**Kick-off: automatic timing belt tensioner**

Our engine customer needs an automatic tensioner for the toothed camshaft belt of a car engine. It presses a smooth pulley on the belt's back, on the slack span. Belts set once by hand go slack with wear and tight with heat, and the customer pays for both. We plan 300,000 units a year at a works cost of at most 8 dollars each.

**Fixed by the engine**
- Belt 20 mm wide, its middle 35.5 mm from the mounting face. It wanders up to 2 mm each way. Pulley diameter is 60 mm.
- One M8 hole, tapped 20 mm deep; bolt torque 20 Nm.
- A locating peg, 12 mm across and 8 mm high, 40 mm from the hole. Seen from the front, it lies 28 degrees clockwise of the direction in which the pulley presses the belt.
- The belt cover leaves 60 mm above the mounting face.

**Targets**
- Load on the pulley when set: 550 N within 15%, friction left out. At least 400 N, on the same basis, after the belt has slackened by 1 mm of pulley movement.
- From the set position the pulley follows at least 1.5 mm each way. It never yields more than 2.5 mm, or the belt may jump teeth.
- It withstands belt surges of 1,500 N without losing its setting, and calms belt flutter.
- At least 4 mm of pulley movement for fitting and setting the belt.
- The fitter sets it from the front with ordinary hand tools, by eye, without a gauge.
- Mass with bolt: at most 0.5 kg.
- Dry, dusty, -40 to 120 °C; pulley speed to 6,000 rpm; 3,000 hours without service.
- Delivered as one unit that stays together in handling.

Processes and suppliers are open.

**Design reasoning**

## One hole, two kinds of movement

The pulley must move at least 4 mm for fitting and then follow the belt by 1.5 mm each way. Everything hangs on one M8 bolt.

| Layout | At the brief's limits | Verdict |
|---|---|---|
| Eccentric set by hand | Follows nothing once tight | Out |
| Sprung arm pivoted beside the pulley | Lever at least 30 + 13 = 43 mm; 550 N x 43 mm = 24 Nm of spring | Out: twelve times the spring torque of the last layout |
| One sprung eccentric for setting and following | 4 + 1.5 + 1.5 = 7 mm, the whole stroke of a 3.5 mm lever, dead centres included | Load uncontrolled at the ends |
| Two eccentrics inside the pulley | One sets, then is clamped; the other needs about 2 Nm | Chosen |

The setting eccentric, or adjuster, turns about the bolt. It carries a steel pivot tube, on which a sprung arm swings with the pulley.

## Nesting them inside 60 mm

I size from the bolt outwards. The bolt lies 4 mm off the pivot, so it reaches 8.0 mm from the pivot's axis. The tube's bore is 16.3 mm, a radius of 8.15 mm. The journal is 18.935 mm, and a thin wrapped bush brings the outside to 20 mm.

The arm's lever is 3.5 mm. That settles the bearing:

| Bearing | Arm wall beside the bush | Result |
|---|---|---|
| 6005, 25 x 47 mm | 12.5 - 3.5 - 10 = -1 mm | Impossible |
| 6006, 30 x 55 mm | 15 - 3.5 - 10 = 1.5 mm | Chosen |
| 6007, 35 x 62 mm | Enough | Larger than the pulley |

A longer lever would ease the pivot's friction but take its full increase from that 1.5 mm wall.

The adjuster's head must also fit inside the pulley's mouth. It stays within 22.5 mm of a point 1.5 mm from the pivot. With the lever that makes 27.5 mm, against a mouth radius of 28 mm.

## The spring and its stops

A torsion spring of 2.8 mm wire, 35.5 mm mean diameter and 4.73 turns surrounds the arm's hub. Its rate is 206,000 x 2.8⁴ / (64 x 35.5 x 4.73) = 1,180 Nmm per radian, or 20.5 Nmm a degree. It is wound 58 degrees at the free stop.

| Arm position | Torque | Pulley load without friction |
|---|---|---|
| Free stop | 1.19 Nm | 415 N |
| 1 mm of take-up | 1.63 Nm | 480 N |
| Set, 38 degrees from the free stop | 1.97 Nm | 564 N |
| Far stop, 70 degrees | 2.63 Nm | 917 N |

Bending stress at the far stop is 2,630 / 2.155 = 1,220 MPa, which calls for oil-tempered spring wire. The wire's curvature adds about 7%, and fatigue has yet to be worked out.

The spring is coiled at 5.2 mm free pitch and fitted at 3.2 mm. That squeezes it by 8.7 mm, and it presses the arm forward with about 25 N. Coiled at its fitted pitch it would not press, and the arm would float.

A tab on the base plate stands between two lugs on the arm and ends the swing both ways. From the set position the pulley takes up 2.2 mm and gives 1.8 mm.

## Friction that damps but must not lock

The bush has a radius of 9.5 mm and the lever's least effective length is 2.87 mm. The pivot locks at a friction of 2.87 / 9.5 = 0.30, so a plain metal bearing that may run dry is out. I buy a PTFE-lined bush. A surge loads it to 1,500 / (19 x 15) = 5.3 MPa on average.

A polyamide damper adds friction that grows with spring torque. The spring's lower leg is held 26 mm out, with 1,970 / 26 = 76 N at the set position. That force presses the first coil on the damper's pad, and the damper's sleeve on the arm's hub.

## Clamping through an offset bolt

At 20 Nm the bolt pulls 20 / (0.2 x 0.008) = 12.5 kN. On the tube's journal section, 73 mm², that is 171 MPa. The 4 mm offset adds 50 Nm / 300 mm³ = 166 MPa. Die-cast aluminium would yield, so the tube is steel.

A hard steel ring lies between the tube and the adjuster's head. Its hole follows the stem and the bolt, so that steel backs the head where the bolt bears.

While the fitter turns the adjuster, the belt pushes the stem against the bolt. Contact only at head height could load the bolt by 1,000 N x 44.5 mm / 50 mm³ = 890 MPa, and more in its thread, past the 640 MPa yield of class 8.8. The stem's cradle therefore runs parallel along the bolt, to 0.7 mm from the engine.

## Setting by eye

A fork in the base plate, 12.5 mm wide, slides on the peg and keeps the plate from spinning. It suits the peg's 28 degrees and the 36 to 44 mm from pivot to peg over the adjuster's turn; the peg ends 3 mm short of the arm. The fitter turns the adjuster with a 6 mm hexagon key until the arm's pointer stands over a notch, then tightens the bolt. The notch is about 4 mm wide at 40 mm radius. An error of 3 degrees changes the torque by 3%.

## Pieces for 300,000 a year

The cost aim decides for net-shape castings, strip parts and a catalogue bearing. The mass limit keeps the castings in aluminium: in steel the same shapes would weigh nearly three times as much and take the unit past 0.5 kg.

| Piece | Material | Process and what it asks |
|---|---|---|
| Pivot tube | 16MnCr5 | Cold extruded, foot upset, pierced, knurled, case hardened, ground, blackened; no undercut |
| Base plate | S355, 2 mm | Progressive die, reamed, zinc plated; 3 mm bend radius |
| Arm | A380 | Die cast, then bored and turned; draft, cored thick side |
| Adjuster | A380 | Die cast, stem turned and grooved; a slide for the cradle |
| Pulley | S355 | Turned from tube, seat ground, blackened; lead-in for the bearing |
| Spring | Spring steel | Coiled, blackened; loaded so that it winds tighter |
| Damper, thrust washer | PA6 | Injection moulded; even walls |
| Clip, support ring | Spring steel | Blanked from hard strip; flat |

Bought: sealed 6006 bearing with FKM seals and 160 °C grease, bush, M8 x 65 bolt, and a polyethylene cap, 12 mm across, that grips 14 mm of the bolt's thread until fitting; the cap isn't in the model yet. The bolt enters the engine by 65 - 48.5 = 16.5 mm.

The bush's seat is 0.014 to 0.035 mm under size. The arm outgrows the steel bush by about 0.023 mm at 120 °C, so at the wide limit the grip rests on the bush's own oversize, to be checked with its supplier's limits.

## Stacking and closing the unit

1. Press the base plate on the tube.
2. Add the damper and the spring, its lower leg in the anchor slot.
3. Press the bearing into the pulley, both onto the arm, and the bush in last, with the inner ring backing the thin wall.
4. Lower the arm, catch the upper leg and wind the preload.
5. Add thrust washer, support ring and adjuster.
6. Snap the clip into the stem's groove from behind, and insert the bolt.
7. Push the cap on the bolt's thread. The fitter pulls it off.

## Check against the brief

| Target | Verdict |
|---|---|
| 550 N within 15% | Met at nominal, 564 N; spring scatter to be tested |
| 400 N after 1 mm | Met at nominal, 480 N without friction |
| Follow 1.5 mm, yield at most 2.5 mm | Met: 2.2 and 1.8 mm, shifted up to 0.2 mm by the setting |
| Surge of 1,500 N | To be tested; foot friction 0.15 x 12,500 = 1,875 N. Below 10,000 N of clamp force the foot slips, so the least clamp force must be worked out |
| Flutter | To be tested |
| 4 mm for fitting | Met: 2 x 4 - 2.2 = 5.8 mm |
| Hand tools, by eye | Met: key, wrench and notch |
| Belt wander 2 mm | Met on the rim: 24.9 mm of flat leaves 2.45 mm a side. At full wander forward the load lies 3.3 mm off the bush's middle; its edge wear is to be tested |
| Height 60 mm | Met: 54 mm at the bolt's head |
| 0.5 kg | Met: 0.425 kg |
| 3,000 h at 6,000 rpm, dry, dusty, -40 to 120 °C | To be tested, above all grease, seals and PA6 wear. Bearing fatigue at the far stop's spring load: (13.2 / 0.917)³ million turns, about 8,000 h |
| Stays together | Not shown for the stack: the clip's hold in its 0.3 mm deep groove, against the spring's 25 N and a fall, must be calculated. To be tested for the bolt, which would lie loose in its hole without the cap. A fall of 0.8 m gives the bolt 0.032 x 9.81 x 0.8 = 0.25 J. The cap is to grip with 40 N, which fades over its 14 mm and takes 40 x 0.014 / 2 = 0.28 J. Shaking and dropping unpacked units must show that it holds |
| 8 dollars | Not costed |

Weak spots still open:

- With bush friction of 0.08, the load after 1 mm of slack falls to about 390 N while the arm follows, and the damper takes it lower still. Winding it to the notch may take 835 to 1,215 N, an estimate to be tested. The customer must say whether the belt bears both.
- If the bolt's offset lines up with a full surge, the clamp force acts 4 + 1,500 x 35.5 / 12,500 = 8.3 mm off centre. The foot stays fully loaded only to 6.2 mm, so one edge unloads. The set load gives 5.6 mm. If a calculation shows that the setting slips, the foot must grow.
- The bolt bears on die-cast aluminium at about 12,500 / 107 = 117 MPa, so some bedding-in is likely. If too little clamp force is left after heat, a hard washer must go under the head.
- The arm has 0.4 mm of end play before tightening. I estimate 0.24 mm under the tight bolt at 120 °C, and the stack's scatter is nearly as large. Its limits must be summed, and the hub shortened if they close the play.

design.py (build123d, millimetres) builds the pieces and their assembly, and ends with product, the parts list, where each made piece names the folder of its shop programs. Its other words: bodies: what moves as one, the first standing still; joins: how the copies of a body hold; joints: a tree, each at 0 in the pose drawn; holds_by: the pair that keeps a setting, or hand, or load; flexible: thin and springy; stops: copies that meet at the end of a range; springs: their two ends; order: each copy with the way it comes from, and how far; show: about six seconds of the product at work; stands: false if it is held, hung or bolted down; mounted: what a wall, door or bench holds; set: formed after fitting; hosted: borne by the machine named in part_of; part_of: the larger machine; yearly: how many are made in a year; spec: the ratings, loads, sizes and flows of such a product; tolerances: datums, sizes and fits that matter, by piece.

FILE: design.py
"""Automatic timing belt tensioner with a setting eccentric and a sprung working eccentric."""
import math

from build123d import *


# Each piece has its axis along z, away from the engine. Angles run anticlockwise, seen from the front.
LEVER, ARM_ANGLE = 3.5, 140  # pivot to pulley
THROW, SET_ANGLE = 4, 36.5  # pivot to bolt, and its lean from upright
HEAD_ANGLE, FORK_ANGLE, POINTER_ANGLE = 14.5, 162, 185.5
NOMINAL = 38  # swing from the free stop to the notch
TRAVEL = 70  # swing from stop to stop: the pulley takes up 2.2 and gives 1.8 from the notch
DRAFT, CORE_DRAFT, CAST_EDGE = 1.5, 2.5, 0.5
STOCK = 0.3  # least machining stock on the castings
LEAD_L, LEAD_ANGLE, ARM_EDGE = 1, 20, 0.2  # lead-ins of the turned fits

# Bearing, ISO 15 size 6006, and pulley
BEARING_BORE, BEARING_D, BEARING_W, BEARING_EDGE = 30, 55, 13, 1
INNER_FACE_D, OUTER_FACE_D = 35.4, 49.4
RACE_D, SEAL_DEPTH = 38.2, 1.8
BEARING_Z = 29  # from the engine's face
PULLEY_D, PULLEY_W, PULLEY_EDGE = 60, 25.5, 0.3
PULLEY_BORE = BEARING_D - 0.025  # press fit, ground to N6
LAND_D, LAND_W = 50, 1.5  # shoulder behind the outer ring; a 6006 wants 50.4 at most
MOUTH_D, MOUTH_DEPTH, MOUTH_LEAD = 56, 4.2, 1.5  # clears the adjuster's tail and leads the bearing in
OVERHANG = (PULLEY_W - BEARING_W) / 2
TOOL_R = 0.4  # inside corners that the lathe leaves

# Thin-walled wrapped bush, thrust washer, and the steel ring that backs the adjuster's head under the bolt
BUSH_BORE, BUSH_D, BUSH_L = 19, 20, 15
BUSH_GRIP = 0.035  # press fit in a P7 seat; the aluminium arm gains 0.023 on the steel bush at 120 C
WASHER_BORE, WASHER_D, WASHER_T = 24.3, 29, 2.5
RING_D, RING_T, RING_HOLE, RING_CORNER = 24, 2, 8.5, 1
ARM_TOP = BEARING_Z + BEARING_W
END_PLAY = 0.4  # behind the hub, with room for the bolt's squeeze and for heat; the spring holds the arm forward
HEAD_Z = ARM_TOP + WASHER_T

# Pivot tube
JOURNAL_D, TUBE_BORE, TUBE_EDGE = BUSH_BORE - BUSH_GRIP - 0.03, 16.3, 0.25  # f7 in the bush, which its seat closes by the grip
TUBE_L = HEAD_Z - RING_T
FOOT_D, FOOT_T = 40, 3
SHANK_D, SHANK_Z, SHANK_TAPER = 20.5, 21.5, 2  # stiffer behind the bush
PLATE_HOLE = 24  # reamed
COLLAR_D, TUBE_ROOT = PLATE_HOLE + 0.09, 0.6  # knurled, and as high as the plate
RECESS_D, RECESS_DEPTH = 20, 3  # room for the clip

# Base plate, with its fork toward -x
PLATE_T = 2
PLATE_D, BEND_R = 42, 3
FORK_W, FORK_ROOT, FORK_Y = 12.5, 34.2, -1.2
FORK = [(-15, 8.4, 0), (-37.8, 15.5, 1), (-38.6, 12.9, 1), (-35.3, 11.7, 1.4), (-36.3, 8.7, 1.4), (-45.6, 9.7, 1),
        (-46.1, FORK_W / 2, 1), (-FORK_ROOT, FORK_W / 2, 0), (-FORK_ROOT, -FORK_W / 2, 0), (-46.1, -FORK_W / 2, 0.6),
        (-46.1, -7.6, 0.6), (-38.5, -9.6, 8), (-15, -9.6, 0)]  # x, y from the fork's middle, corner radius
TAB_AT = 25  # pivot to the inner face of both tabs
STOP_W, STOP_H, STOP_X = 14, 9.5, -2.5
ANCHOR_W, ANCHOR_H, ANCHOR_SLOT, SLOT_ROOT = 14, 5.2, 3.3, 20
PLATE_TOP = FOOT_T + PLATE_T
ANCHOR_ANGLE, STOP_ANGLE = FORK_ANGLE - 90, FORK_ANGLE + 90

# Damper
DAMPER_WALL, DAMPER_D, DAMPER_RIM_H = 1.2, 42.2, 8
SLEEVE_D, SLEEVE_H, SLEEVE_PLAY = 29.4, 9, 0.5
FLOOR_BORE = 22.4  # the floor runs in under the hub as its rear thrust face
PAD_W, PAD_H, NOTCH_W, NOTCH_Y = 7, 4.5, 5.6, -1.2

# Left-hand torsion spring
WIRE, COIL_D, COIL_PITCH, LEG_BEND_R, LEG_L = 2.8, 35.5, 3.2, 5.6, 5.6  # as fitted
FREE_PITCH = 5.2  # 8.7 longer than fitted, so that it presses the arm on the thrust washer with 25 N
PRELOAD = 58  # degrees wound at the free stop, at 20.5 Nmm a degree
REST_W = 2  # a rest opposite each leg seats the end coils square
LEG_ANGLE = math.degrees(math.asin(LEG_BEND_R / (COIL_D / 2 + LEG_BEND_R)))  # from a leg to the coil's end
LEG_ROOT = LEG_BEND_R / math.tan(math.radians(LEG_ANGLE))
LEG_TIP = LEG_ROOT + LEG_L
WRAP = 5 * 360 + ANCHOR_ANGLE - ARM_ANGLE  # from leg to leg
TURNS = (WRAP - 2 * LEG_ANGLE) / 360
SPRING_Z, SPRING_RISE = PLATE_TOP + DAMPER_WALL + WIRE / 2, TURNS * COIL_PITCH
REST_H = (180 - LEG_ANGLE) / 360 * COIL_PITCH

# Arm, with heights from the skirt's rim and the pulley's axis toward +x
ARM_Z = 11
SKIRT_D, SKIRT_BORE, SKIRT_H = 47.6, 43.8, 15.5
ROOF = SPRING_Z + SPRING_RISE + WIRE / 2 - ARM_Z
HUB_D, HUB_BORE, HUB_END = 26, 22.8, PLATE_TOP + DAMPER_WALL + END_PLAY - ARM_Z
SEAT_D, SHOULDER_D = BEARING_BORE + 0.012, 35  # m5, with 1.5 of wall at least round the bush
SHOULDER, ARM_H = BEARING_Z - ARM_Z, ARM_TOP - ARM_Z
BUSH_SUNK, BORE_DEPTH, LIP_D, LIP_W = 0.3, 15.6, 19.4, 1.5  # the lip keeps the bush from creeping
BORE_D, BORE_END = BUSH_D - BUSH_GRIP, ARM_H - BORE_DEPTH - LIP_W
POINTER_TIP, POINTER_W, POINTER_T, POINTER_POINT = 39.6, 11, 3, 84
LUG_TIP, LUG_W = 27.5, 5.5
BOSS_TIP, BOSS_W = 26.5, 9.5  # round the spring's slot
SLOT_PLAY, SLOT_FLARE = 0.5, 1.6
RIB_W, RIB_H = 5, 4.5  # centres the spring's top coil
GATE_TIP, GATE_W = 24.3, 10  # pad where the gate is ground off
POCKET_AT, POCKET_W, POCKET_ARC, POCKET_DEPTH = 14.2, 4, 50, 11.5
VAULT_AT, VAULT_W, VAULT_ARC, VAULT_TOP = 16.2, 3.6, 100, 16  # cored under the shoulder

# Adjuster, with heights from the head's underside; the head is laid out from the centre of its tail's arc
HEAD_W, HEAD_T, BOLT_Y = 32.5, 4, 3.7
NOSE_Y, NOSE_R, NOSE_CORNER = 18, 21, 10
TAIL_R, TAIL_CORNER = 22.5, 3
STEP_Y, STEP_H, STEP_FILLET = -11.2, 8.5, 1
SOCKET_Y, SOCKET_AF, SOCKET_DEPTH, SOCKET_DRAFT, SOCKET_EDGE = -16.2, 6.25, 5.5, 1, 0.15  # for an ISO 2936 key of 6 mm
ARROW_R, ARROW_W, ARROW_TAIL, ARROW_NECK, ARROW_TIP = 13.3, 2.2, 195, 163, 149
DIAL_AT, DIAL_D, DIAL_BORE, DIAL_TICKS, TICK_W = (10.2, -6.7), 5.7, 3.8, 12, 0.35
TAG_AT, TAG_SIZE, RELIEF = (-7.4, -8.8), (6.4, 1.9), 0.35
HOLLOW_X, HOLLOW_Y, HOLLOW_SIZE, HOLLOW_DEPTH = 8.5, -15.4, (6.5, 3.6), 6
BOLT_HOLE, CRADLE_D = 8.2, 8.3  # clear M8; the cradle has no taper, so that it bears on the bolt at the engine's face
STEM_D, STEM_DRAFT, STEM_FLAT, FLAT_PLAY = TUBE_BORE - 0.2, 1, 3, 0.5  # the bolt lies toward +y
STEM_L = HEAD_Z - 0.7  # it stops short of the engine
FLUTE_X, FLUTE_Y, FLUTE_R = 5.2, -5.8, 3
GROOVE_D, GROOVE_W, CLIP_PLAY = STEM_D - 0.6, 0.9, 0.3
GROOVE_Z = RECESS_DEPTH - CLIP_PLAY - GROOVE_W - HEAD_Z

# Clip, which springs into the stem's groove, and the bolt that clamps adjuster and tube to the engine's tapped hole
CLIP_D, CLIP_T, CLIP_GAP, CLIP_CORNER = 18.2, 0.8, 10, 0.5
BOLT_D, BOLT_PITCH, BOLT_L, THREAD_L = 8, 1.25, 65, 22  # M8
BOLT_AF, BOLT_HEAD_H, DIMPLE_D, DIMPLE_DEPTH = 14, 5.5, 0.9, 0.2  # the older DIN 931 head

UP = (Align.CENTER, Align.CENTER, Align.MIN)
OUT = (Align.MIN, Align.CENTER)
STEM = Rot(Z=SET_ANGLE - HEAD_ANGLE)  # places of stem and head in the adjuster
HEAD = Pos(Vector(0, THROW).rotate(Axis.Z, SET_ANGLE - HEAD_ANGLE)) * Pos(0, -BOLT_Y)


def slope(height, angle):
    return height * math.tan(math.radians(angle))


def polar(radius, angle):
    return Vector(radius, 0).rotate(Axis.Z, angle)


def round_corners(sketch, corners):
    for x, y, radius in corners:
        if radius:
            fillet(sketch.vertices().sort_by_distance((x, y))[0], radius)


def drafted(sketch, start, end, angle=DRAFT, edge=CAST_EDGE):
    """A prism that narrows by the draft angle from one height to the other, where its edge is rounded."""
    with BuildPart(mode=Mode.PRIVATE) as prism:
        extrude(sketch, end - start, dir=(0, 0, 1))
        draft(prism.faces().filter_by(Axis.Z, reverse=True), Plane.XY, math.copysign(angle, end - start))
        if edge:
            fillet(prism.edges().group_by(Axis.Z)[-1 if end > start else 0], edge)
    return Pos(Z=start) * prism.part


def make_pulley():
    bore, mouth, land, relief = PULLEY_BORE / 2, MOUTH_D / 2, LAND_D / 2, OVERHANG - LAND_W
    with BuildPart() as pulley:
        with BuildSketch(Plane.XZ) as section:
            Polygon((mouth, 0), (PULLEY_D / 2, 0), (PULLEY_D / 2, PULLEY_W), (mouth, PULLEY_W), (mouth, PULLEY_W - MOUTH_DEPTH),
                    (bore, PULLEY_W - MOUTH_DEPTH - MOUTH_LEAD), (bore, OVERHANG), (land, OVERHANG), (land, relief), (mouth, relief), align=None)
            chamfer(section.vertices().group_by(Axis.X)[-1], PULLEY_EDGE)
            round_corners(section, [(bore, OVERHANG, TOOL_R)])
        revolve(axis=Axis.Z)
    return pulley.part


def make_inner_ring():
    with BuildPart() as ring:
        Cylinder(INNER_FACE_D / 2, BEARING_W)
        Cylinder(RACE_D / 2, BEARING_W - 2 * SEAL_DEPTH - 0.1)
        Hole(BEARING_BORE / 2)
        fillet(ring.edges().filter_by(GeomType.CIRCLE).sort_by(SortBy.RADIUS)[:2], BEARING_EDGE)
    return ring.part


def make_outer_ring():
    with BuildPart() as ring:
        Cylinder(BEARING_D / 2, BEARING_W)
        fillet(ring.edges().filter_by(GeomType.CIRCLE), BEARING_EDGE)
        Hole(OUTER_FACE_D / 2)
        Cylinder(OUTER_FACE_D / 2, BEARING_W - 2 * SEAL_DEPTH)  # room of the balls and cage
        Hole(RACE_D / 2 + 0.03)
    return ring.part


def make_seal():
    lip, rim, face = INNER_FACE_D / 2 + 0.05, OUTER_FACE_D / 2, SEAL_DEPTH - 0.3
    with BuildPart() as seal:
        with BuildSketch(Plane.XZ):
            Polygon((lip, 0), (rim, 0), (rim, face - 0.6), (rim - 0.6, face - 0.6), (rim - 0.9, face),
                    (lip + 0.3, face), (lip, face - 0.4), align=None)
        revolve(axis=Axis.Z)
    return seal.part


def make_bush():
    with BuildPart() as bush:
        Cylinder(BUSH_D / 2, BUSH_L, align=UP)
        Hole(BUSH_BORE / 2)
        with Locations((BUSH_D / 2, 0)):
            Box(BUSH_D / 2, 0.3, BUSH_L, align=UP, mode=Mode.SUBTRACT)  # butt joint
    return bush.part


def make_thrust_washer():
    with BuildPart() as washer:
        Cylinder(WASHER_D / 2, WASHER_T, align=UP)
        Hole(WASHER_BORE / 2)
    return washer.part


def stem_outline(diameter, flat):
    """A round with the stem's flat on the bolt's side."""
    with BuildSketch(mode=Mode.PRIVATE) as outline:
        Circle(diameter / 2)
        with Locations((0, flat)):
            Rectangle(diameter, diameter, rotation=90, align=OUT, mode=Mode.SUBTRACT)
    return outline.sketch


def make_support_ring():
    """Its hole follows stem and bolt, so that steel lies under the bolt's head."""
    with BuildPart() as ring:
        with BuildSketch() as flat:
            Circle(RING_D / 2)
            add(stem_outline(TUBE_BORE, STEM_FLAT + FLAT_PLAY), mode=Mode.SUBTRACT)
            with Locations((0, THROW)):
                Circle(RING_HOLE / 2, mode=Mode.SUBTRACT)
            fillet(flat.vertices().filter_by(lambda v: abs(v.Y - STEM_FLAT - FLAT_PLAY) < 0.01), RING_CORNER)
        extrude(amount=RING_T)
    return ring.part


def make_pivot_tube():
    bore, journal, shank, collar, recess = TUBE_BORE / 2, JOURNAL_D / 2, SHANK_D / 2, COLLAR_D / 2, RECESS_D / 2
    with BuildPart() as tube:
        with BuildSketch(Plane.XZ) as section:
            Polygon((recess, 0), (FOOT_D / 2, 0), (FOOT_D / 2, FOOT_T), (collar, FOOT_T), (collar, PLATE_TOP), (shank, PLATE_TOP),
                    (shank, SHANK_Z), (journal, SHANK_Z + SHANK_TAPER), (journal, TUBE_L - TUBE_EDGE / slope(1, LEAD_ANGLE)),
                    (journal - TUBE_EDGE, TUBE_L), (bore, TUBE_L), (bore, RECESS_DEPTH), (recess, RECESS_DEPTH), align=None)
            chamfer(section.vertices().sort_by_distance((collar, PLATE_TOP))[0], TUBE_EDGE)
            round_corners(section, [(FOOT_D / 2, 0, 0.3), (FOOT_D / 2, FOOT_T, 0.3), (recess, RECESS_DEPTH, 0.3), (shank, PLATE_TOP, TUBE_ROOT)])
        revolve(axis=Axis.Z)
    return tube.part


def plate_outline(anchor_end, stop_end):
    """The flat plate, with its tabs reaching so far from the pivot."""
    with BuildSketch() as outline:
        with Locations((0, FORK_Y)):
            Polygon(*[corner[:2] for corner in FORK], align=None)
        round_corners(outline, [(x, FORK_Y + y, radius) for x, y, radius in FORK])
        with Locations((-FORK_ROOT, FORK_Y)):
            Circle(FORK_W / 2, mode=Mode.SUBTRACT)
        Circle(PLATE_D / 2)
        Rectangle(anchor_end, ANCHOR_W, rotation=90, align=OUT)
        with Locations((STOP_X, 0)):
            Rectangle(stop_end, STOP_W, rotation=-90, align=OUT)
        fillet(outline.vertices().filter_by(lambda v: abs(math.hypot(v.X, v.Y) - PLATE_D / 2) < 0.01 and v.X < ANCHOR_W), PLATE_T / 2)
        with Locations(((WIRE - ANCHOR_SLOT) / 2, anchor_end)):  # the leg bears on the +x side
            SlotOverall(2 * (anchor_end - SLOT_ROOT), ANCHOR_SLOT, rotation=90, mode=Mode.SUBTRACT)
        Circle(PLATE_HOLE / 2, mode=Mode.SUBTRACT)
    return outline.sketch


def make_base_plate():
    root = TAB_AT - BEND_R
    with BuildPart() as plate:
        extrude(plate_outline(root, root), PLATE_T)
        for side, height in ((1, ANCHOR_H), (-1, STOP_H)):
            bend = Axis((0, side * root, PLATE_T + BEND_R), (side, 0, 0))
            ends = plate.faces().filter_by(Axis.Y).filter_by_position(Axis.Y, side * root - 0.01, side * root + 0.01)
            revolve(ends, bend, 90)
            extrude([end.rotate(bend, 90) for end in ends], height - BEND_R, dir=(0, 0, 1))
            fillet(plate.edges().filter_by(Axis.Y).filter_by(lambda e: abs(e.center().Z - PLATE_T - height) < 0.01), PLATE_T / 2)
    return plate.part


def make_damper():
    """The spring's leg leaves toward +x; a quarter turn on, the first coil bears on a pad and presses the sleeve on the hub."""
    bore, sleeve, rim, lean = (HUB_D + SLEEVE_PLAY) / 2, SLEEVE_D / 2, DAMPER_D / 2, 0.1
    with BuildPart() as damper:
        with BuildSketch(Plane.XZ) as section:
            Polygon((FLOOR_BORE / 2, 0), (rim, 0), (rim - lean, DAMPER_RIM_H), (rim - DAMPER_WALL + lean, DAMPER_RIM_H),
                    (rim - DAMPER_WALL, DAMPER_WALL), (sleeve, DAMPER_WALL), (sleeve - lean, SLEEVE_H),
                    (bore + slope(SLEEVE_H - DAMPER_WALL, CORE_DRAFT), SLEEVE_H), (bore, DAMPER_WALL), (FLOOR_BORE / 2, DAMPER_WALL), align=None)
            round_corners(section, [(x, DAMPER_WALL, DAMPER_WALL / 2) for x in (sleeve, rim - DAMPER_WALL)])
        revolve(axis=Axis.Z)
        with BuildSketch(Plane.XY.offset(DAMPER_WALL)):
            Circle((COIL_D - WIRE + SLEEVE_PLAY) / 2 + slope(WIRE / 2 + COIL_PITCH / 4, 1))
            Circle(sleeve - 0.5, mode=Mode.SUBTRACT)
            Rectangle(rim, PAD_W, rotation=-90, align=OUT, mode=Mode.INTERSECT)
        extrude(amount=PAD_H, taper=1)
        with BuildSketch(Plane.XY.offset(DAMPER_WALL)):
            with Locations((-COIL_D / 2, 0)):
                Rectangle(WIRE, REST_W)
        extrude(amount=REST_H, taper=DRAFT)
        with BuildSketch(mode=Mode.PRIVATE) as notch:
            with Locations((rim, NOTCH_Y)):
                Rectangle(NOTCH_W, NOTCH_W)
        add(drafted(notch.sketch, DAMPER_RIM_H, DAMPER_WALL), mode=Mode.SUBTRACT)
    return damper.part


def make_spring():
    """The lower leg lies along +x."""
    top = Vector(0, 0, SPRING_RISE)
    with BuildPart() as spring:
        with BuildLine():
            Line((LEG_TIP, 0), (LEG_ROOT, 0))
            TangentArc((LEG_ROOT, 0), polar(COIL_D / 2, -LEG_ANGLE), tangent=(-1, 0))
            add(Helix(COIL_PITCH, SPRING_RISE, COIL_D / 2, lefthand=True, mode=Mode.PRIVATE).rotate(Axis.Z, -LEG_ANGLE))
            TangentArc(polar(COIL_D / 2, LEG_ANGLE - WRAP) + top, polar(LEG_ROOT, -WRAP) + top, tangent=polar(1, LEG_ANGLE - WRAP - 90))
            Line(polar(LEG_ROOT, -WRAP) + top, polar(LEG_TIP, -WRAP) + top)
        with BuildSketch(Plane.YZ.offset(LEG_TIP)):
            Circle(WIRE / 2)
        sweep()
    return spring.part

def arm_casting():
    top = ARM_H + STOCK
    seat_h, bore_h = top - SHOULDER, top - BORE_END
    point = POINTER_TIP - POINTER_W / 2 / slope(1, POINTER_POINT / 2)
    stop, beside = STOP_ANGLE - ARM_ANGLE, (STOP_W + LUG_W) / 2
    skirt = drafted(Circle(SKIRT_D / 2), 0, SKIRT_H)
    lug = drafted(RectangleRounded(LUG_TIP, LUG_W, 1, align=OUT), 0, POINTER_T)
    boss = drafted(RectangleRounded(BOSS_TIP, BOSS_W, 1.5, align=OUT), 0, SKIRT_H)
    gate = drafted(RectangleRounded(GATE_TIP, GATE_W, 1, -90, OUT), 0, POINTER_T)
    rib = drafted(RectangleRounded((COIL_D - WIRE) / 2 + slope(WIRE / 2, DRAFT), RIB_W, 2, 90, OUT), ROOF + 1, ROOF - RIB_H)
    rest = drafted(RectangleRounded(SKIRT_BORE / 2 + 0.5, REST_W, 0.8, 180, OUT), ROOF + 1, ROOF - REST_H)
    with BuildSketch(Rot(Z=POINTER_ANGLE - ARM_ANGLE)) as pointer:
        Polygon((0, -POINTER_W / 2), (point, -POINTER_W / 2), (POINTER_TIP, 0), (point, POINTER_W / 2), (0, POINTER_W / 2), align=None)
        fillet(pointer.vertices(), 1)
    with BuildPart() as arm:
        # skirt with its pads, pointer and stop lugs
        add([skirt, boss, gate])
        add(drafted(pointer.sketch, 0, POINTER_T))
        with Locations(Rot(Z=stop) * Pos(0, STOP_X - beside), Rot(Z=stop + TRAVEL) * Pos(0, STOP_X + beside)):
            add(lug)
        # shoulder and bearing seat
        with Locations((LEVER, 0, SKIRT_H)):
            Cone(SHOULDER_D / 2, SHOULDER_D / 2 - 0.2, SHOULDER + STOCK - SKIRT_H, align=UP)
        fillet(arm.edges().filter_by(GeomType.CIRCLE).filter_by(lambda e: abs(e.radius - SHOULDER_D / 2) < 0.01), 1)
        with Locations((LEVER, 0, SHOULDER)):
            Cone(SEAT_D / 2 + STOCK + slope(seat_h, DRAFT), SEAT_D / 2 + STOCK, seat_h, align=UP)
        # spring pocket and hub
        Cone(SKIRT_BORE / 2, SKIRT_BORE / 2 - slope(ROOF, CORE_DRAFT), ROOF, align=UP, mode=Mode.SUBTRACT)
        with Locations((0, 0, HUB_END)):
            Cone(HUB_D / 2, HUB_D / 2 + slope(ROOF - HUB_END, CORE_DRAFT), ROOF - HUB_END, align=UP)
        fillet(arm.edges().filter_by(lambda e: abs(e.center().Z - ROOF) < 0.01), 1)
        add([rib, rest])
        # slot for the leg, flared where the wire bends
        with BuildSketch():
            half = WIRE / 2 + slope(ROOF - WIRE / 2, DRAFT)
            Polygon((COIL_D / 2, -half - SLOT_PLAY), (LEG_TIP, -half - SLOT_PLAY), (LEG_TIP, half), (LEG_ROOT - 0.5, half),
                    (COIL_D / 2, half + SLOT_FLARE), align=None)
        extrude(amount=ROOF, taper=DRAFT, mode=Mode.SUBTRACT)
        # bore and the seat's thick side, each cored from both ends
        with Locations((0, 0, HUB_END)):
            Cone(HUB_BORE / 2, HUB_BORE / 2 - slope(BORE_END - HUB_END, CORE_DRAFT), BORE_END - HUB_END, align=UP, mode=Mode.SUBTRACT)
        with Locations((0, 0, BORE_END)):
            Cone(BORE_D / 2 - STOCK - slope(bore_h, DRAFT), BORE_D / 2 - STOCK, bore_h, align=UP, mode=Mode.SUBTRACT)
        with BuildSketch(mode=Mode.PRIVATE) as pocket:
            SlotArc(CenterArc((0, 0), POCKET_AT, -POCKET_ARC / 2, POCKET_ARC, mode=Mode.PRIVATE), POCKET_W)
        add(drafted(pocket.sketch, top, top - POCKET_DEPTH, CORE_DRAFT), mode=Mode.SUBTRACT)
        with BuildSketch(mode=Mode.PRIVATE) as vault:
            SlotArc(CenterArc((0, 0), VAULT_AT, -VAULT_ARC / 2, VAULT_ARC, mode=Mode.PRIVATE), VAULT_W)
        add(drafted(vault.sketch, ROOF - 1, VAULT_TOP, 2 * CORE_DRAFT), mode=Mode.SUBTRACT)
    return arm.part


def make_arm():
    seat, bore, lip, floor = SEAT_D / 2, BORE_D / 2, LIP_D / 2, ARM_H - BORE_DEPTH
    lead = ARM_EDGE / slope(1, LEAD_ANGLE)
    casting = arm_casting()
    with BuildPart() as arm:
        add(casting)
        split(bisect_by=Plane.XY.offset(ARM_H), keep=Keep.BOTTOM)
        with BuildSketch(Plane.XZ.shift_origin((LEVER, 0, 0))) as turned:
            Polygon((seat, SHOULDER), (SHOULDER_D, SHOULDER), (SHOULDER_D, ARM_H),
                    (seat - ARM_EDGE, ARM_H), (seat, ARM_H - lead), align=None)
            round_corners(turned, [(seat, SHOULDER, TOOL_R)])
        revolve(axis=Axis((LEVER, 0, 0), (0, 0, 1)), mode=Mode.SUBTRACT)
        with BuildSketch(Plane.XZ) as bored:
            Polygon((0, HUB_END), (lip, HUB_END), (lip, floor), (bore, floor), (bore, ARM_H - lead),
                    (bore + ARM_EDGE, ARM_H), (0, ARM_H), align=None)
            round_corners(bored, [(bore, floor, TOOL_R / 2)])
        revolve(axis=Axis.Z, mode=Mode.SUBTRACT)
    return arm.part


def head_outline():
    side = HEAD_W / 2
    nose = NOSE_Y - NOSE_R + math.sqrt(NOSE_R**2 - side**2)
    tail = -math.sqrt(TAIL_R**2 - side**2)
    with BuildSketch() as outline:
        with BuildLine():
            ThreePointArc((side, nose), (0, NOSE_Y), (-side, nose))
            Line((-side, nose), (-side, tail))
            ThreePointArc((-side, tail), (0, -TAIL_R), (side, tail))
            Line((side, tail), (side, nose))
        make_face()
        round_corners(outline, [(side, nose, NOSE_CORNER), (-side, nose, NOSE_CORNER), (side, tail, TAIL_CORNER), (-side, tail, TAIL_CORNER)])
    return outline.sketch


def step_block():
    """The raised step, with the fillet at its foot, before the head's outline trims it."""
    with BuildPart() as block:
        with Locations((0, STEP_Y - TAIL_R / 2)):
            Box(2 * HEAD_W, TAIL_R + 2 * STEP_FILLET + 1, HEAD_T, align=UP)
        with BuildSketch(Plane.XY.offset(HEAD_T)):
            with Locations((0, STEP_Y - TAIL_R / 2)):
                RectangleRounded(HEAD_W + 0.6, TAIL_R, TAIL_CORNER + 0.5)
        extrude(amount=STEP_H - HEAD_T, taper=2 * DRAFT)
        fillet(block.faces().filter_by(Axis.Z).sort_by(Axis.Z)[1].inner_wires()[0].edges(), STEP_FILLET)
        fillet(block.edges().group_by(Axis.Z)[-1], CAST_EDGE)
    return block.part


def adjuster_head():
    with BuildPart() as head:
        add(drafted(head_outline(), 0, STEP_H))
        add(step_block(), mode=Mode.INTERSECT)
        add(drafted(head_outline(), 0, HEAD_T))
        # direction arrow, blank pad and date dial
        with BuildSketch(Plane.XY.offset(HEAD_T) * Pos(0, BOLT_Y)):
            with BuildLine():
                outer = CenterArc((0, 0), ARROW_R + ARROW_W / 2, ARROW_NECK, ARROW_TAIL - ARROW_NECK)
                inner = CenterArc((0, 0), ARROW_R - ARROW_W / 2, ARROW_NECK, ARROW_TAIL - ARROW_NECK)
                Line(outer @ 1, inner @ 1)
                Polyline(outer @ 0, polar(ARROW_R + ARROW_W, ARROW_NECK), polar(ARROW_R, ARROW_TIP), polar(ARROW_R - ARROW_W, ARROW_NECK), inner @ 0)
            make_face()
        with BuildSketch(Plane.XY.offset(HEAD_T)):
            with Locations(TAG_AT):
                Rectangle(*TAG_SIZE)
            with Locations(DIAL_AT):
                Circle(DIAL_D / 2)
                with PolarLocations(0, DIAL_TICKS):
                    Rectangle(DIAL_D / 2 + TICK_W, TICK_W, align=OUT, mode=Mode.SUBTRACT)
                Circle(DIAL_BORE / 2, mode=Mode.SUBTRACT)
                Circle(DIAL_BORE / 2 - TICK_W)
        extrude(amount=RELIEF)
        # key socket with its chamfered mouth, and the hollows beside it
        with BuildSketch(mode=Mode.PRIVATE) as socket:
            with Locations((0, SOCKET_Y)):
                RegularPolygon(SOCKET_AF / 2, 6, major_radius=False)
        add(drafted(socket.sketch, STEP_H, STEP_H - SOCKET_DEPTH, SOCKET_DRAFT), mode=Mode.SUBTRACT)
        chamfer(head.faces().sort_by(Axis.Z)[-1].inner_wires()[0].edges(), SOCKET_EDGE)
        with BuildSketch(mode=Mode.PRIVATE) as hollow:
            SlotOverall(*HOLLOW_SIZE)
        with Locations((0, HOLLOW_Y)), GridLocations(2 * HOLLOW_X, 0, 2, 1):
            add(drafted(hollow.sketch, 0, HOLLOW_DEPTH, 2 * CORE_DRAFT), mode=Mode.SUBTRACT)
        with Locations((0, BOLT_Y)):
            Cone(BOLT_HOLE / 2, BOLT_HOLE / 2 + slope(HEAD_T, 2 * CORE_DRAFT), HEAD_T, align=UP, mode=Mode.SUBTRACT)
    return head.part


def adjuster_casting():
    """The head on a fluted stem with a cradle for the bolt."""
    head = adjuster_head()
    with BuildSketch() as stem:
        add(stem_outline(STEM_D + 2 * (STOCK + slope(STEM_L, STEM_DRAFT)), STEM_FLAT))
        with Locations((FLUTE_X, FLUTE_Y), (-FLUTE_X, FLUTE_Y)):
            Circle(FLUTE_R, mode=Mode.SUBTRACT)
    with BuildPart() as adjuster:
        add(HEAD * head)
        add(STEM * drafted(stem.sketch, 0, -STEM_L, STEM_DRAFT, edge=0))
        with BuildSketch(HEAD * Pos(0, BOLT_Y)):  # the cradle is open toward the nose, where the die's slide leaves
            Circle(CRADLE_D / 2)
            Rectangle(CRADLE_D, CRADLE_D, rotation=90, align=OUT)
        extrude(amount=-STEM_L, mode=Mode.SUBTRACT)
    return adjuster.part


def make_adjuster():
    stem, groove = STEM_D / 2, GROOVE_D / 2
    casting = adjuster_casting()
    with BuildPart() as adjuster:
        add(casting)
        with BuildSketch(Plane.XZ):
            Polygon((stem, 0), (stem, GROOVE_Z + GROOVE_W), (groove, GROOVE_Z + GROOVE_W), (groove, GROOVE_Z), (stem, GROOVE_Z),
                    (stem, LEAD_L - STEM_L), (stem - slope(LEAD_L, LEAD_ANGLE), -STEM_L), (STEM_D, -STEM_L), (STEM_D, 0), align=None)
        revolve(axis=Axis.Z, mode=Mode.SUBTRACT)
    return adjuster.part


def make_clip():
    """A circlip that is open for the bolt; its ends hook over the stem's flat and keep it from turning."""
    with BuildPart() as clip:
        with BuildSketch() as flat:
            Circle(CLIP_D / 2)
            add(stem_outline(GROOVE_D, STEM_FLAT - slope(-GROOVE_Z, STEM_DRAFT) + FLAT_PLAY), mode=Mode.SUBTRACT)
            Rectangle(CLIP_D, CLIP_GAP, rotation=90, align=OUT, mode=Mode.SUBTRACT)
            fillet(flat.vertices().filter_by(lambda v: v.Y > 1), CLIP_CORNER)
        extrude(amount=CLIP_T)
    return clip.part


def make_bolt():
    with BuildPart() as bolt:
        with BuildSketch():
            RegularPolygon(BOLT_AF / 2, 6, major_radius=False)
        extrude(amount=BOLT_HEAD_H)
        Cone(BOLT_AF / 2 + 0.5 + slope(BOLT_HEAD_H, 60), BOLT_AF / 2 + 0.5, BOLT_HEAD_H, align=UP, mode=Mode.INTERSECT)
        with Locations((0, 0, BOLT_HEAD_H)):
            Hole(DIMPLE_D / 2, DIMPLE_DEPTH)
        with Locations((0, 0, -BOLT_L)):
            Cylinder(BOLT_D / 2, BOLT_L, align=UP)
        chamfer(bolt.edges().sort_by(Axis.Z)[0], BOLT_PITCH / 2)
    return bolt.part


PIVOT = Pos(0, 0, PULLEY_D / 2) * Rot(X=90) * Pos(-polar(LEVER, ARM_ANGLE))
AXLE = PIVOT * Pos(polar(LEVER, ARM_ANGLE))
BOLT = PIVOT * Pos(polar(THROW, SET_ANGLE + 90))
BEARING_MID = BEARING_Z + BEARING_W / 2
SEAL_Z = BEARING_W / 2 - SEAL_DEPTH

if __name__ == "__main__":
    seal = make_seal()
    assembly = Compound(children=[
        PIVOT * make_pivot_tube(),  # Pivot tube-1
        PIVOT * Pos(Z=FOOT_T) * Rot(Z=FORK_ANGLE - 180) * make_base_plate(),  # Base plate-1
        PIVOT * Pos(Z=PLATE_TOP) * Rot(Z=ANCHOR_ANGLE) * Pos(Y=SLEEVE_PLAY / 2) * make_damper(),  # Damper-1
        PIVOT * Pos(Z=SPRING_Z) * Rot(Z=ANCHOR_ANGLE) * make_spring(),  # Torsion spring-1
        PIVOT * Pos(Z=ARM_Z) * Rot(Z=ARM_ANGLE) * make_arm(),  # Arm-1
        PIVOT * Pos(Z=ARM_TOP - BUSH_L - BUSH_SUNK) * Rot(Z=ARM_ANGLE) * make_bush(),  # Bush-1
        AXLE * Pos(Z=BEARING_MID) * make_inner_ring(),  # Bearing inner ring-1
        AXLE * Pos(Z=BEARING_MID) * make_outer_ring(),  # Bearing outer ring-1
        *[AXLE * Pos(Z=BEARING_MID) * Rot(X=flip) * Pos(Z=SEAL_Z) * seal for flip in (0, 180)],  # Bearing seal
        AXLE * Pos(Z=BEARING_Z - OVERHANG) * make_pulley(),  # Pulley-1
        PIVOT * Pos(Z=ARM_TOP) * make_thrust_washer(),  # Thrust washer-1
        PIVOT * Pos(Z=TUBE_L) * Rot(Z=SET_ANGLE) * make_support_ring(),  # Support ring-1
        PIVOT * Pos(Z=HEAD_Z) * Rot(Z=HEAD_ANGLE) * make_adjuster(),  # Adjuster-1
        PIVOT * Pos(Z=HEAD_Z + GROOVE_Z) * Rot(Z=SET_ANGLE) * make_clip(),  # Retaining clip-1
        BOLT * Pos(Z=HEAD_Z + HEAD_T) * Rot(Z=1) * make_bolt(),  # Bolt-1
    ])


def spot(axis, height, radius=0, angle=0):
    return list((axis * Pos(polar(radius, angle)) * Pos(Z=height)).position)


FRONT, REAR = [0, -1, 0], [0, 1, 0]
ARM_DATUMS = [[LEVER + SHOULDER_D / 2 - 1, 0, SHOULDER], [LEVER + SEAT_D / 2, 0, BEARING_MID - ARM_Z]]  # the bearing's shoulder and seat
# Of the bearing's play, 0.042 to 0.053, the two fits take 0.02 cold and 0.03 at 120 C.
BEARING = "sealed ball bearing 6006-2RS C5H, 30 x 55 x 13, FKM seals, grease for 160 C"
BEARING_COPIES = ["Bearing inner ring-1", "Bearing outer ring-1", "Bearing seal-1", "Bearing seal-2"]

product = {
    "name": "Timing belt tensioner",
    "yearly": 300000,
    "part_of": "car engine",
    "stands": False,
    "mounted": ["Bolt-1", "Pivot tube-1"],  # the tube's foot slides on the engine's face until the bolt is tight
    "pieces": {
        "Pivot tube": {"folder": "pivot_tube", "material": "case-hardening steel 16MnCr5", "finish": "blackened steel"},
        "Base plate": {"folder": "base_plate", "material": "structural steel S355", "finish": "zinc steel"},
        "Damper": {"folder": "damper", "material": "PA6", "finish": "black plastic"},
        "Torsion spring": {"folder": "torsion_spring", "material": "spring steel", "finish": "blackened steel"},  # oil-tempered SiCr wire
        "Arm": {"folder": "arm", "material": "aluminium A380", "finish": "aluminium"},
        "Pulley": {"folder": "pulley", "material": "structural steel S355", "finish": "blackened steel"},
        "Thrust washer": {"folder": "thrust_washer", "material": "PA6", "finish": "black plastic"},
        "Adjuster": {"folder": "adjuster", "material": "aluminium A380", "finish": "aluminium"},
        "Retaining clip": {"folder": "retaining_clip", "material": "spring steel", "finish": "blackened steel", "flexible": True},
        "Support ring": {"folder": "support_ring", "material": "spring steel", "finish": "blackened steel"},
        "Bush": {"bought": "thin-walled wrapped composite bush 19 x 20 x 15", "material": "mild steel strip with PTFE lining", "finish": "tin-plated steel", "grams": 2.5},
        "Bearing inner ring": {"bought": BEARING, "material": "bearing steel 100Cr6", "finish": "steel", "grams": 38},
        "Bearing outer ring": {"bought": BEARING, "material": "bearing steel 100Cr6", "finish": "steel", "grams": 74},
        "Bearing seal": {"bought": BEARING, "material": "rubber FKM", "finish": "black rubber", "grams": 3},
        "Bolt": {"bought": "hexagon bolt M8 x 65, 14 across flats, class 8.8", "material": "bolt steel 23MnB4", "finish": "zinc flake",
                 "grams": 32, "hosted": True,  # tightened to 20 Nm in the engine
                 "threads": [{"male": True, "d": BOLT_D, "pitch": BOLT_PITCH, "from": [0, 0, THREAD_L - BOLT_L], "to": [0, 0, -BOLT_L]}]},
    },
    "bodies": {
        "bolt": ["Bolt-1"],
        "adjuster": ["Adjuster-1", "Retaining clip-1", "Support ring-1", "Thrust washer-1"],  # the washer is free to turn
        "base": ["Pivot tube-1", "Base plate-1", "Damper-1", "Torsion spring-1"],  # the damper floats on the hub, kept by the spring's leg
        "arm": ["Arm-1", "Bush-1", "Bearing inner ring-1"],
        "pulley": ["Pulley-1", *BEARING_COPIES[1:]],
    },
    "joins": [
        ["Base plate-1", "Pivot tube-1", "press"],
        ["Bush-1", "Arm-1", "press"],  # sold oversize and drawn at its nominal size
        ["Bearing inner ring-1", "Arm-1", "press"],
        ["Bearing outer ring-1", "Pulley-1", "press"],
        ["Adjuster-1", "Retaining clip-1", "snap"],
    ],
    "joints": [
        # Held when the bolt, drawn into the engine's thread, clamps head, ring and tube; the engine is left out
        {"name": "set", "type": "hinge", "on": "bolt", "moves": "adjuster", "at": spot(BOLT, HEAD_Z), "axis": REAR, "holds_by": ["Bolt-1", "Adjuster-1"]},
        {"name": "fork", "type": "hinge", "on": "adjuster", "moves": "base", "at": spot(PIVOT, TUBE_L / 2), "axis": REAR, "holds_by": ["Support ring-1", "Pivot tube-1"]},
        # The belt winds the arm off its free stop. The spring gives 1.2 Nm there, 2.0 at the notch and 2.6 at the far stop;
        # at the notch that is 560 N on the pulley, and 480 N after 1 mm of take-up. Friction damps it both ways.
        {"name": "swing", "type": "hinge", "on": "base", "moves": "arm", "at": spot(PIVOT, BEARING_MID), "axis": REAR, "range": [0, TRAVEL]},
        {"name": "spin", "type": "hinge", "on": "arm", "moves": "pulley", "at": spot(AXLE, BEARING_MID), "axis": REAR},
    ],
    "stops": [{"joint": "swing", "at": end, "between": ["Arm-1", "Base plate-1"]} for end in (0, TRAVEL)],
    "springs": [{"copy": "Torsion spring-1", "from": ["base", spot(PIVOT, SPRING_Z, LEG_TIP, ANCHOR_ANGLE)],
                 "to": ["arm", spot(PIVOT, SPRING_Z + SPRING_RISE, LEG_TIP, ARM_ANGLE)]}],
    "spec": {
        "size": [None, None, PULLEY_D],
        "grams": 425,
        "mates": [["Bolt-1", "M8"]],
        "loads": [{"on": "Pulley-1", "newtons": 1500, "way": list(Vector(1, 0, 0).rotate(Axis.Y, 90 + TRAVEL / 2 - ARM_ANGLE))}],  # belt surge, square to the lever at mid travel
    },
    # The bush's seat is drawn at the low limit of P7.
    "tolerances": {"Arm": {"datums": ARM_DATUMS, "features": [{"at": [BORE_D / 2, 0, ARM_H - BORE_DEPTH / 2], "size": "H7"}]}},
    "order": [
        {"put": ["Pivot tube-1"]},
        {"put": ["Base plate-1"], "from": FRONT, "travel": 45},
        {"put": ["Damper-1"], "from": FRONT, "travel": 45},
        {"put": ["Torsion spring-1"], "from": FRONT, "travel": 45},
        {"group": "wheel", "steps": [{"put": ["Pulley-1"]}, {"put": BEARING_COPIES, "from": FRONT, "travel": 25}]},
        # The bush goes in last, on a sizing mandrel, with the inner ring backing the seat's thin side.
        {"group": "rocker", "steps": [{"put": ["Arm-1"]}, {"put": ["@wheel"], "from": FRONT, "travel": 25}, {"put": ["Bush-1"], "from": FRONT, "travel": 25}]},
        {"put": ["@rocker"], "from": FRONT, "travel": 40},  # it catches the upper leg and is turned by the preload on its way down
        {"put": ["Thrust washer-1"], "from": FRONT, "travel": 15},
        {"put": ["Support ring-1"], "from": FRONT, "travel": 15},
        {"put": ["Adjuster-1"], "from": FRONT, "travel": 50},
        {"put": ["Retaining clip-1"], "from": REAR, "travel": 10},
        {"put": ["Bolt-1"], "from": FRONT, "travel": 70},
    ],
    "show": [
        {"move": {"set": -50, "fork": 50}, "seconds": 0.8},
        {"move": {"set": -10, "fork": 10}, "seconds": 0.7},
        {"move": {"set": 25, "fork": -25, "swing": NOMINAL}, "seconds": 1},
        {"move": {"swing": NOMINAL + 15, "spin": -360}, "seconds": 1, "steady": True},
        {"move": {"swing": NOMINAL - 15, "spin": -900}, "seconds": 1.5, "steady": True},
        {"move": {"swing": NOMINAL, "spin": -1260}, "seconds": 1, "steady": True},
    ],
}
